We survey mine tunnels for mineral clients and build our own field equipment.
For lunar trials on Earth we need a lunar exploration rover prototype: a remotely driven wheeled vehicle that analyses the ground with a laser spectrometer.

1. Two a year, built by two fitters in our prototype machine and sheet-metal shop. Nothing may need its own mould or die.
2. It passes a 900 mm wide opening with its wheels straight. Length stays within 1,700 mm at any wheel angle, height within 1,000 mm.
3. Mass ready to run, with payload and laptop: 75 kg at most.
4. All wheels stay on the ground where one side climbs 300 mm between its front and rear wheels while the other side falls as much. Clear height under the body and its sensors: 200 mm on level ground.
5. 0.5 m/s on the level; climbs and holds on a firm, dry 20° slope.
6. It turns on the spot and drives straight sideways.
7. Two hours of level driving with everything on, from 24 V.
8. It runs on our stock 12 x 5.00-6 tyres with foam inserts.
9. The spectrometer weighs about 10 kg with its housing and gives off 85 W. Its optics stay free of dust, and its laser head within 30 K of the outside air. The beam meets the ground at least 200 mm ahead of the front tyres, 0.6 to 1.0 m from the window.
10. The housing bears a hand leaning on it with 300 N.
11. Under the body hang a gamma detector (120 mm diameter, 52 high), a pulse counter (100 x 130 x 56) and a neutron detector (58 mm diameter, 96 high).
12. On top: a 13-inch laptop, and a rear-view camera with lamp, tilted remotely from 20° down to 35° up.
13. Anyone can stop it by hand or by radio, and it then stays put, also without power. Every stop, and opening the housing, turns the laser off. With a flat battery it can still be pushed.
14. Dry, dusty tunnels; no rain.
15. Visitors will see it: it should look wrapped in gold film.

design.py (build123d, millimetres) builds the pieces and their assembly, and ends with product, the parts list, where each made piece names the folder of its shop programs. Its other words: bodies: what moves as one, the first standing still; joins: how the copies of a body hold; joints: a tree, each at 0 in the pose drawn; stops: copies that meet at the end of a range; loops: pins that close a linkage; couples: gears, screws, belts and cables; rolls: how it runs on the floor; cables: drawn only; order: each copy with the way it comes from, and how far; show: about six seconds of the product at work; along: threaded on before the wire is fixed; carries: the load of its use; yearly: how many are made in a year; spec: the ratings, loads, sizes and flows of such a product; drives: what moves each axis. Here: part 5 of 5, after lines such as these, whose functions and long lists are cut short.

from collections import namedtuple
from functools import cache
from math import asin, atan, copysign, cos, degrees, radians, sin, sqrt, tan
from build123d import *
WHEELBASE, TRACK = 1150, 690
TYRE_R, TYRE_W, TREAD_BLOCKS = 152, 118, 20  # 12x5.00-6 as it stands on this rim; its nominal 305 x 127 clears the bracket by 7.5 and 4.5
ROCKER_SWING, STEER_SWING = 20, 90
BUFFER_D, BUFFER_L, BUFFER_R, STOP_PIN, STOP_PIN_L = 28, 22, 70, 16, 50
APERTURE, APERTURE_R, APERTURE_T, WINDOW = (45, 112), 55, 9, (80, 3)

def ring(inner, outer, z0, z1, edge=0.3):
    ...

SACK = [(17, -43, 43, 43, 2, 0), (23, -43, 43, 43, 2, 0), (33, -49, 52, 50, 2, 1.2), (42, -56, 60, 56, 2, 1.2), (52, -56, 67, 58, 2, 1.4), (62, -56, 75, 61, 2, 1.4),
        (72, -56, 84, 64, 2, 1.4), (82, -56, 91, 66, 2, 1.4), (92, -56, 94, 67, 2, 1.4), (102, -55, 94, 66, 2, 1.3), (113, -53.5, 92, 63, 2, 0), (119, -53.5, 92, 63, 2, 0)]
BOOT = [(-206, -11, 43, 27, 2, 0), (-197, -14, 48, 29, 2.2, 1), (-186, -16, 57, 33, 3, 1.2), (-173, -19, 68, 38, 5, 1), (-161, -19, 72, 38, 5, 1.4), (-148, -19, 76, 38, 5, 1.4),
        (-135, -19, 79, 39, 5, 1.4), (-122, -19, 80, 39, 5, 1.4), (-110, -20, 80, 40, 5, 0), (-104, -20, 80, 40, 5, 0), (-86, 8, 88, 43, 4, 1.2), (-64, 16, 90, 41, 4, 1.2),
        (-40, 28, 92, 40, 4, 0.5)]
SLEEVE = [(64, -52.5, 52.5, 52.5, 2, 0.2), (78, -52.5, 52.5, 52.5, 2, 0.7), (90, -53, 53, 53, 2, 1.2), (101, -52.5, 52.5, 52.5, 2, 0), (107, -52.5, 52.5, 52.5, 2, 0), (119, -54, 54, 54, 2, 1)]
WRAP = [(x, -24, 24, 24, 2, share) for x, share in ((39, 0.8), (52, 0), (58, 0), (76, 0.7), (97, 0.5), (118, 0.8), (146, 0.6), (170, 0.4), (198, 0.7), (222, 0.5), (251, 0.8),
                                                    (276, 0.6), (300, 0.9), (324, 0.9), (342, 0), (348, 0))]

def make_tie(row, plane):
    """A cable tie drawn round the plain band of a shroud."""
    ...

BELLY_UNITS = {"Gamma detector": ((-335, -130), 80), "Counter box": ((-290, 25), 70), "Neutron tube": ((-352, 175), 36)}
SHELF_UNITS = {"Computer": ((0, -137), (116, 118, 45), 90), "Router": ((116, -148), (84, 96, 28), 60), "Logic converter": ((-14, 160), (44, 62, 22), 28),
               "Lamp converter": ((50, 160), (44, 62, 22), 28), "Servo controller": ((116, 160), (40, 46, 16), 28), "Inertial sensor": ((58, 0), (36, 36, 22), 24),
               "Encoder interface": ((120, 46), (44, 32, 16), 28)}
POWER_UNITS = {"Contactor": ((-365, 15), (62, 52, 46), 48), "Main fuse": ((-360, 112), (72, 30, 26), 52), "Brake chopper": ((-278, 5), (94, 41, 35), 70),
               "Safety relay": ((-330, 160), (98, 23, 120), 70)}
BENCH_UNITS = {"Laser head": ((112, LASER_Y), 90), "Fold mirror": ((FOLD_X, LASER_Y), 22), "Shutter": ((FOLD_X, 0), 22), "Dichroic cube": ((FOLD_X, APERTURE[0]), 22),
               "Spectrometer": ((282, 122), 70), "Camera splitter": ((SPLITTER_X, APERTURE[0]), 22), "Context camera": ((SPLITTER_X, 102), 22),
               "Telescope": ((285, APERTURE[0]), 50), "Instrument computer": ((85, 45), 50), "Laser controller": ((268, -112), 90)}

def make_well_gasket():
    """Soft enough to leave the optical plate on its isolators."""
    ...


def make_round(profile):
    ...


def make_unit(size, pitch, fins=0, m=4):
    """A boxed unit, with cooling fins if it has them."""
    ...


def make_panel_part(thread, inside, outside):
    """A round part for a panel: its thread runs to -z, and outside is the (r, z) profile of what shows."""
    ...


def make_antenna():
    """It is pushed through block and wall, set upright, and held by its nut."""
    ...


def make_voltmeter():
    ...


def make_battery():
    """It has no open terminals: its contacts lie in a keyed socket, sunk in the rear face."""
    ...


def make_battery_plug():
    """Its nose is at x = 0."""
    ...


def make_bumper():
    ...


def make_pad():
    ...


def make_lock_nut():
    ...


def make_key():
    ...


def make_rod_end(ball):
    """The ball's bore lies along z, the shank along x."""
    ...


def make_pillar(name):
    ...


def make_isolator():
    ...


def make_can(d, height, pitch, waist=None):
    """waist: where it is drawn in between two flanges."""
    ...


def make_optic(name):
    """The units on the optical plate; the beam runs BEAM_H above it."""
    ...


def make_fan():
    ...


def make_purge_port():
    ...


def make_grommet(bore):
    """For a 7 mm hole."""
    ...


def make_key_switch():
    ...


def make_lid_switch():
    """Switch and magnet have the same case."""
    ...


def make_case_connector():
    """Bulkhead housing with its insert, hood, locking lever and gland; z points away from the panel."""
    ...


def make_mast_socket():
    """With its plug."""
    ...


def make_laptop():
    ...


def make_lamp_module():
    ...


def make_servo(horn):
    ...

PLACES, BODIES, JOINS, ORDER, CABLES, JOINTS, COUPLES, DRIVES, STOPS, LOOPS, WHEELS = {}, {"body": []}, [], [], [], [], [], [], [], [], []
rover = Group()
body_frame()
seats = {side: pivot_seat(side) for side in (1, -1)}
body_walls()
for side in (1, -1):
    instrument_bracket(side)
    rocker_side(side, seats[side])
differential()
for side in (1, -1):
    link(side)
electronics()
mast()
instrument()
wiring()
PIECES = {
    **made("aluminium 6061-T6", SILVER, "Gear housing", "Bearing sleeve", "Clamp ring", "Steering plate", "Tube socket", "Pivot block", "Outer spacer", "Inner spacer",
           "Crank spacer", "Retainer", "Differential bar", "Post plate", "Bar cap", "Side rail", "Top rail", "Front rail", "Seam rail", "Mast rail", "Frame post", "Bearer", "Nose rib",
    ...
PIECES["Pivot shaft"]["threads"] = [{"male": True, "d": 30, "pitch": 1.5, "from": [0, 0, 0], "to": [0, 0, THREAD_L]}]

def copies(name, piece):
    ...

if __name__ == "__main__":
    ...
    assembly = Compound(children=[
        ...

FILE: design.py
        *copies("Waist tie", make_tie(SACK[-2], Plane.XY)),  # Waist tie
        *copies("Boot tie", make_tie(BOOT[-5], Plane.YZ)),  # Boot tie
        *copies("Sleeve tie", make_tie(SLEEVE[3], Plane.XY)),  # Sleeve tie
        *copies("Neck tie", make_tie(SACK[0], Plane.XY)),  # Neck tie
        *copies("Tube tie", make_tie(WRAP[1], Plane.YZ)),  # Tube tie
        *copies("Lead bush", make_grommet(5.4)),  # Lead bush
        *copies("Fan grommet", make_grommet(2.5)),  # Fan grommet
        *copies("Stop pin", make_round([(0, 0), (STOP_PIN / 2, 0, 0.5), (STOP_PIN / 2, STOP_PIN_L, 0.8), (0, STOP_PIN_L)])),  # Stop pin
        *copies("Stop bush", make_round(ring(0.96 * STOP_PIN / 2, BUFFER_D / 2, 0, BUFFER_L, 0.5))),  # Stop bush
        *copies("Key", make_key()),  # Key
        *copies("Lock nut", make_lock_nut()),  # Lock nut
        *copies("Large washer M8", make_round([(4.2, 0), (12, 0), (12, 2), (4.2, 2)])),  # Large washer M8
        *copies("Rod end", make_rod_end(False)),  # Rod end
        *copies("Rod end ball", make_rod_end(True)),  # Rod end ball
        *copies("Pillar", make_pillar("Pillar")),  # Pillar
        *copies("Short pillar", make_pillar("Short pillar")),  # Short pillar
        *copies("Board pillar", make_pillar("Board pillar")),  # Board pillar
        *copies("Battery", make_battery()),  # Battery
        *copies("Battery plug", make_battery_plug()),  # Battery plug
        *copies("Battery bumper", make_bumper()),  # Battery bumper
        *copies("Foam pad", make_pad()),  # Foam pad
        *copies("Computer", make_unit(*SHELF_UNITS["Computer"][1:], 11)),  # Computer
        *copies("Router", make_unit(*SHELF_UNITS["Router"][1:])),  # Router
        *copies("Logic converter", make_unit(*SHELF_UNITS["Logic converter"][1:], 6)),  # Logic converter
        *copies("Lamp converter", make_unit(*SHELF_UNITS["Lamp converter"][1:], 6)),  # Lamp converter
        *copies("Inertial sensor", make_unit(*SHELF_UNITS["Inertial sensor"][1:])),  # Inertial sensor
        *copies("Encoder interface", make_unit(*SHELF_UNITS["Encoder interface"][1:])),  # Encoder interface
        *copies("Servo controller", make_unit(*SHELF_UNITS["Servo controller"][1:])),  # Servo controller
        *copies("Contactor", make_unit(*POWER_UNITS["Contactor"][1:])),  # Contactor
        *copies("Main fuse", make_unit(*POWER_UNITS["Main fuse"][1:])),  # Main fuse
        *copies("Brake chopper", make_unit(*POWER_UNITS["Brake chopper"][1:], 5)),  # Brake chopper
        *copies("Safety relay", make_unit(*POWER_UNITS["Safety relay"][1:])),  # Safety relay
        *copies("Laser key", make_key_switch()),  # Laser key
        *copies("Release key", make_key_switch()),  # Release key
        *copies("Stop button", make_panel_part(22, 42, [(14, 0), (14, 4), (11, 4), (11, 26), (15, 28), (15, 38), (10, 43)])),  # Stop button
        *copies("Main switch", make_panel_part(22, 45, [(13, 0), (13, 5, 1), (10, 5), (10, 22), (8, 36, 1)])),  # Main switch
        *copies("Stop receiver", make_unit((88, 54, 36), 60)),  # Stop receiver
        *copies("Voltmeter", make_voltmeter()),  # Voltmeter
        *copies("Blue light", make_panel_part(16, 26, [(9.5, 0), (9.5, 1.5), (6, 3.5)])),  # Blue light
        *copies("Charge socket", make_panel_part(16, 12, [(10, 0), (10, 6, 1)])),  # Charge socket
        *copies("Antenna", make_antenna()),  # Antenna
        *copies("Gamma detector", make_can(120, 52, BELLY_UNITS["Gamma detector"][1], (22, 33))),  # Gamma detector
        *copies("Counter box", make_unit((100, 130, 56), BELLY_UNITS["Counter box"][1])),  # Counter box
        *copies("Neutron tube", make_can(58, 96, BELLY_UNITS["Neutron tube"][1])),  # Neutron tube
        *copies("Laptop", make_laptop()),  # Laptop
        *copies("Lamp and camera", make_lamp_module()),  # Lamp and camera
        *copies("Mast socket", make_mast_socket()),  # Mast socket
        *copies("Tilt servo", make_servo(False)),  # Tilt servo
        *copies("Tilt servo horn", make_servo(True)),  # Tilt servo horn
        *copies("Isolator", make_isolator()),  # Isolator
        *copies("Window", make_round([(0, 0), (WINDOW[0] / 2, 0), (WINDOW[0] / 2, WINDOW[1]), (0, WINDOW[1])])),  # Window
        *copies("Purge port", make_purge_port()),  # Purge port
        *copies("Instrument connector", make_case_connector()),  # Instrument connector
        *copies("Fan", make_fan()),  # Fan
        *copies("Well gasket", make_well_gasket()),  # Well gasket
        *copies("Breather", make_panel_part(16, 10, [(9.5, 0), (9.5, 7, 1.5)])),  # Breather
        *copies("Emission lamp", make_panel_part(6, 12, [(4, 0), (4, 1.5, 0.5), (1.5, 1.5), (1.5, 3.5, 0.8)])),  # Emission lamp
        *copies("Lid switch", make_lid_switch()),  # Lid switch
        *copies("Laser head", make_optic("Laser head")),  # Laser head
        *copies("Fold mirror", make_optic("Fold mirror")),  # Fold mirror
        *copies("Dichroic cube", make_optic("Dichroic cube")),  # Dichroic cube
        *copies("Shutter", make_optic("Shutter")),  # Shutter
        *copies("Camera splitter", make_optic("Camera splitter")),  # Camera splitter
        *copies("Telescope", make_optic("Telescope")),  # Telescope
        *copies("Spectrometer", make_unit((110, 90, 45), BENCH_UNITS["Spectrometer"][1])),  # Spectrometer
        *copies("Context camera", make_optic("Context camera")),  # Context camera
        *copies("Instrument computer", make_unit((70, 100, 30), BENCH_UNITS["Instrument computer"][1], 8)),  # Instrument computer
        *copies("Laser controller", make_unit((120, 70, 42), BENCH_UNITS["Laser controller"][1], 7)),  # Laser controller
    ])

SPOT_TURN = round(degrees(asin(WHEELBASE / sqrt(WHEELBASE ** 2 + TRACK ** 2))))
STEERING = [joint["name"] for joint in JOINTS if joint["name"].endswith("steering")]
product = {
    "name": "Lunar prospecting rover, ground prototype",
    "yearly": 2,
    "pieces": PIECES,
    "bodies": BODIES,
    "joins": JOINS,
    "joints": sorted(JOINTS, key=lambda joint: ("body", "rocker", "fork").index(joint["on"].split()[-1])),
    "stops": STOPS,
    "loops": LOOPS,
    "couples": COUPLES,
    "drives": DRIVES,
    "rolls": {"along": [1, 0, 0], "wheels": WHEELS},
    # Supply: 24 V 700 Wh pack, 100 A and 160 A for 10 s; its 120 A plug and 9 mm leads (16 mm2) through the 80 A main fuse and the 100 A main switch
    #   to the power board's 85 A screw terminals. Everything at its rating draws 75 A, and 139 A for the 3 s of the drives' peak. The charge socket goes to the pack's BMS.
    # Motor rail, 24 V 64 A: contactor, brake chopper, and for each corner a 25 A fuse, two Powerpole poles (45 A) and an 8 mm harness (2 x 2.5 mm2, CAN, STO, brake line and ready loop),
    #   through pivot and tube to the steering connector (35 A), and by the sleeved loop to the wheel's. In each pod the connector feeds the servo drive (8 A, 16 A peak),
    #   which has the motor's phases and Hall lead and the encoder board (5 V 15 mA); the brake (24 V 0.3 A) hangs on the brake line.
    # Unswitched rail, 24 V: power board; 7.5 A for the converters, 5 A for the instrument, 4 A for the brake line, 2 A for buttons, voltmeter, receiver and safety relay.
    # 12 V 5 A, logic converter: computer and router. 5 V 5 A, lamp converter: the servo controller, which takes its commands by USB and works tilt servo and lamp
    #   by one white lead (the other is the camera's USB); and the pulse counter, 1.4 A with both detectors, which it feeds and counts by a lead each.
    #   The computer's USB ports also read the counter, the inertial sensor and the encoder interface, which feeds and reads the bar's encoder board.
    # Stop: both contacts of the button and of the radio receiver lie in the safety relay's two channels. Its contacts cut the contactor's coil, the drives' STO line
    #   and the brake line, which the motor rail cannot feed: all eight brakes close, downhill too. The computer stays on and reads the STO line.
    #   Nothing restarts until the left blue button (reset) is pressed with the contactor's mirror contact closed. No two plugs that differ in use fit each other.
    # Brakes: relay K2 opens them. Its coil hangs on the STO line through the ready contacts of all eight drives and the computer's output, in series, so a tripped
    #   or unplugged drive closes them, and so does a hung computer, whose heartbeat the drives watch. The computer reads the brake line back and won't drive if it is stuck.
    #   The release key under the belly gives the brakes' supply either to safety relay and K2 (run) or to the right blue button (tow), which is dead without the key.
    #   That button then opens them while it is held, from the pack or from 24 V at the charge socket.
    # Laser: the STO line passes the laser key and the first contacts of the six panel switches to the self-holding relay K1, which the middle blue button arms; every stop,
    #   the key and every panel drop it, and it stays off until it is armed again. Its enable line opens the shutter and works sounder and emission lamp.
    #   The switches' second contacts lie in the laser controller's own interlock.
    # Instrument: one yellow lead carries 24 V, the panel switches' loop and the enable line; the laser controller feeds head, shutter, fan, lamp and instrument computer.
    #   The other is the network to that computer, whose USB ports work controller, spectrometer, camera and focus motor.
    "cables": CABLES,
    "order": ORDER,
    "show": [
        {"light": True, "seconds": 0.2},
        {"move": {"roll": 700, "lamp tilt": -20}, "seconds": 1.4},
        {"move": {name: SPOT_TURN * (1 if name.startswith(("front right", "rear left")) else -1) for name in STEERING}, "seconds": 1},
        {"move": {**{name: 0 for name in STEERING}, "lamp tilt": 35}, "seconds": 1},
        {"move": {name: STEER_SWING for name in STEERING}, "seconds": 1.5},
        {"move": {**{name: 0 for name in STEERING}, "lamp tilt": 0}, "seconds": 1.5},
    ],
    "carries": [{"on": ["Left cradle rail-1", "Right cradle rail-1"], "newtons": 300}],  # a hand leaning on the instrument
    "spec": {"grams": 75000, "size": [WHEELBASE + 2 * TYRE_R, None, None], "volts": 24},
}
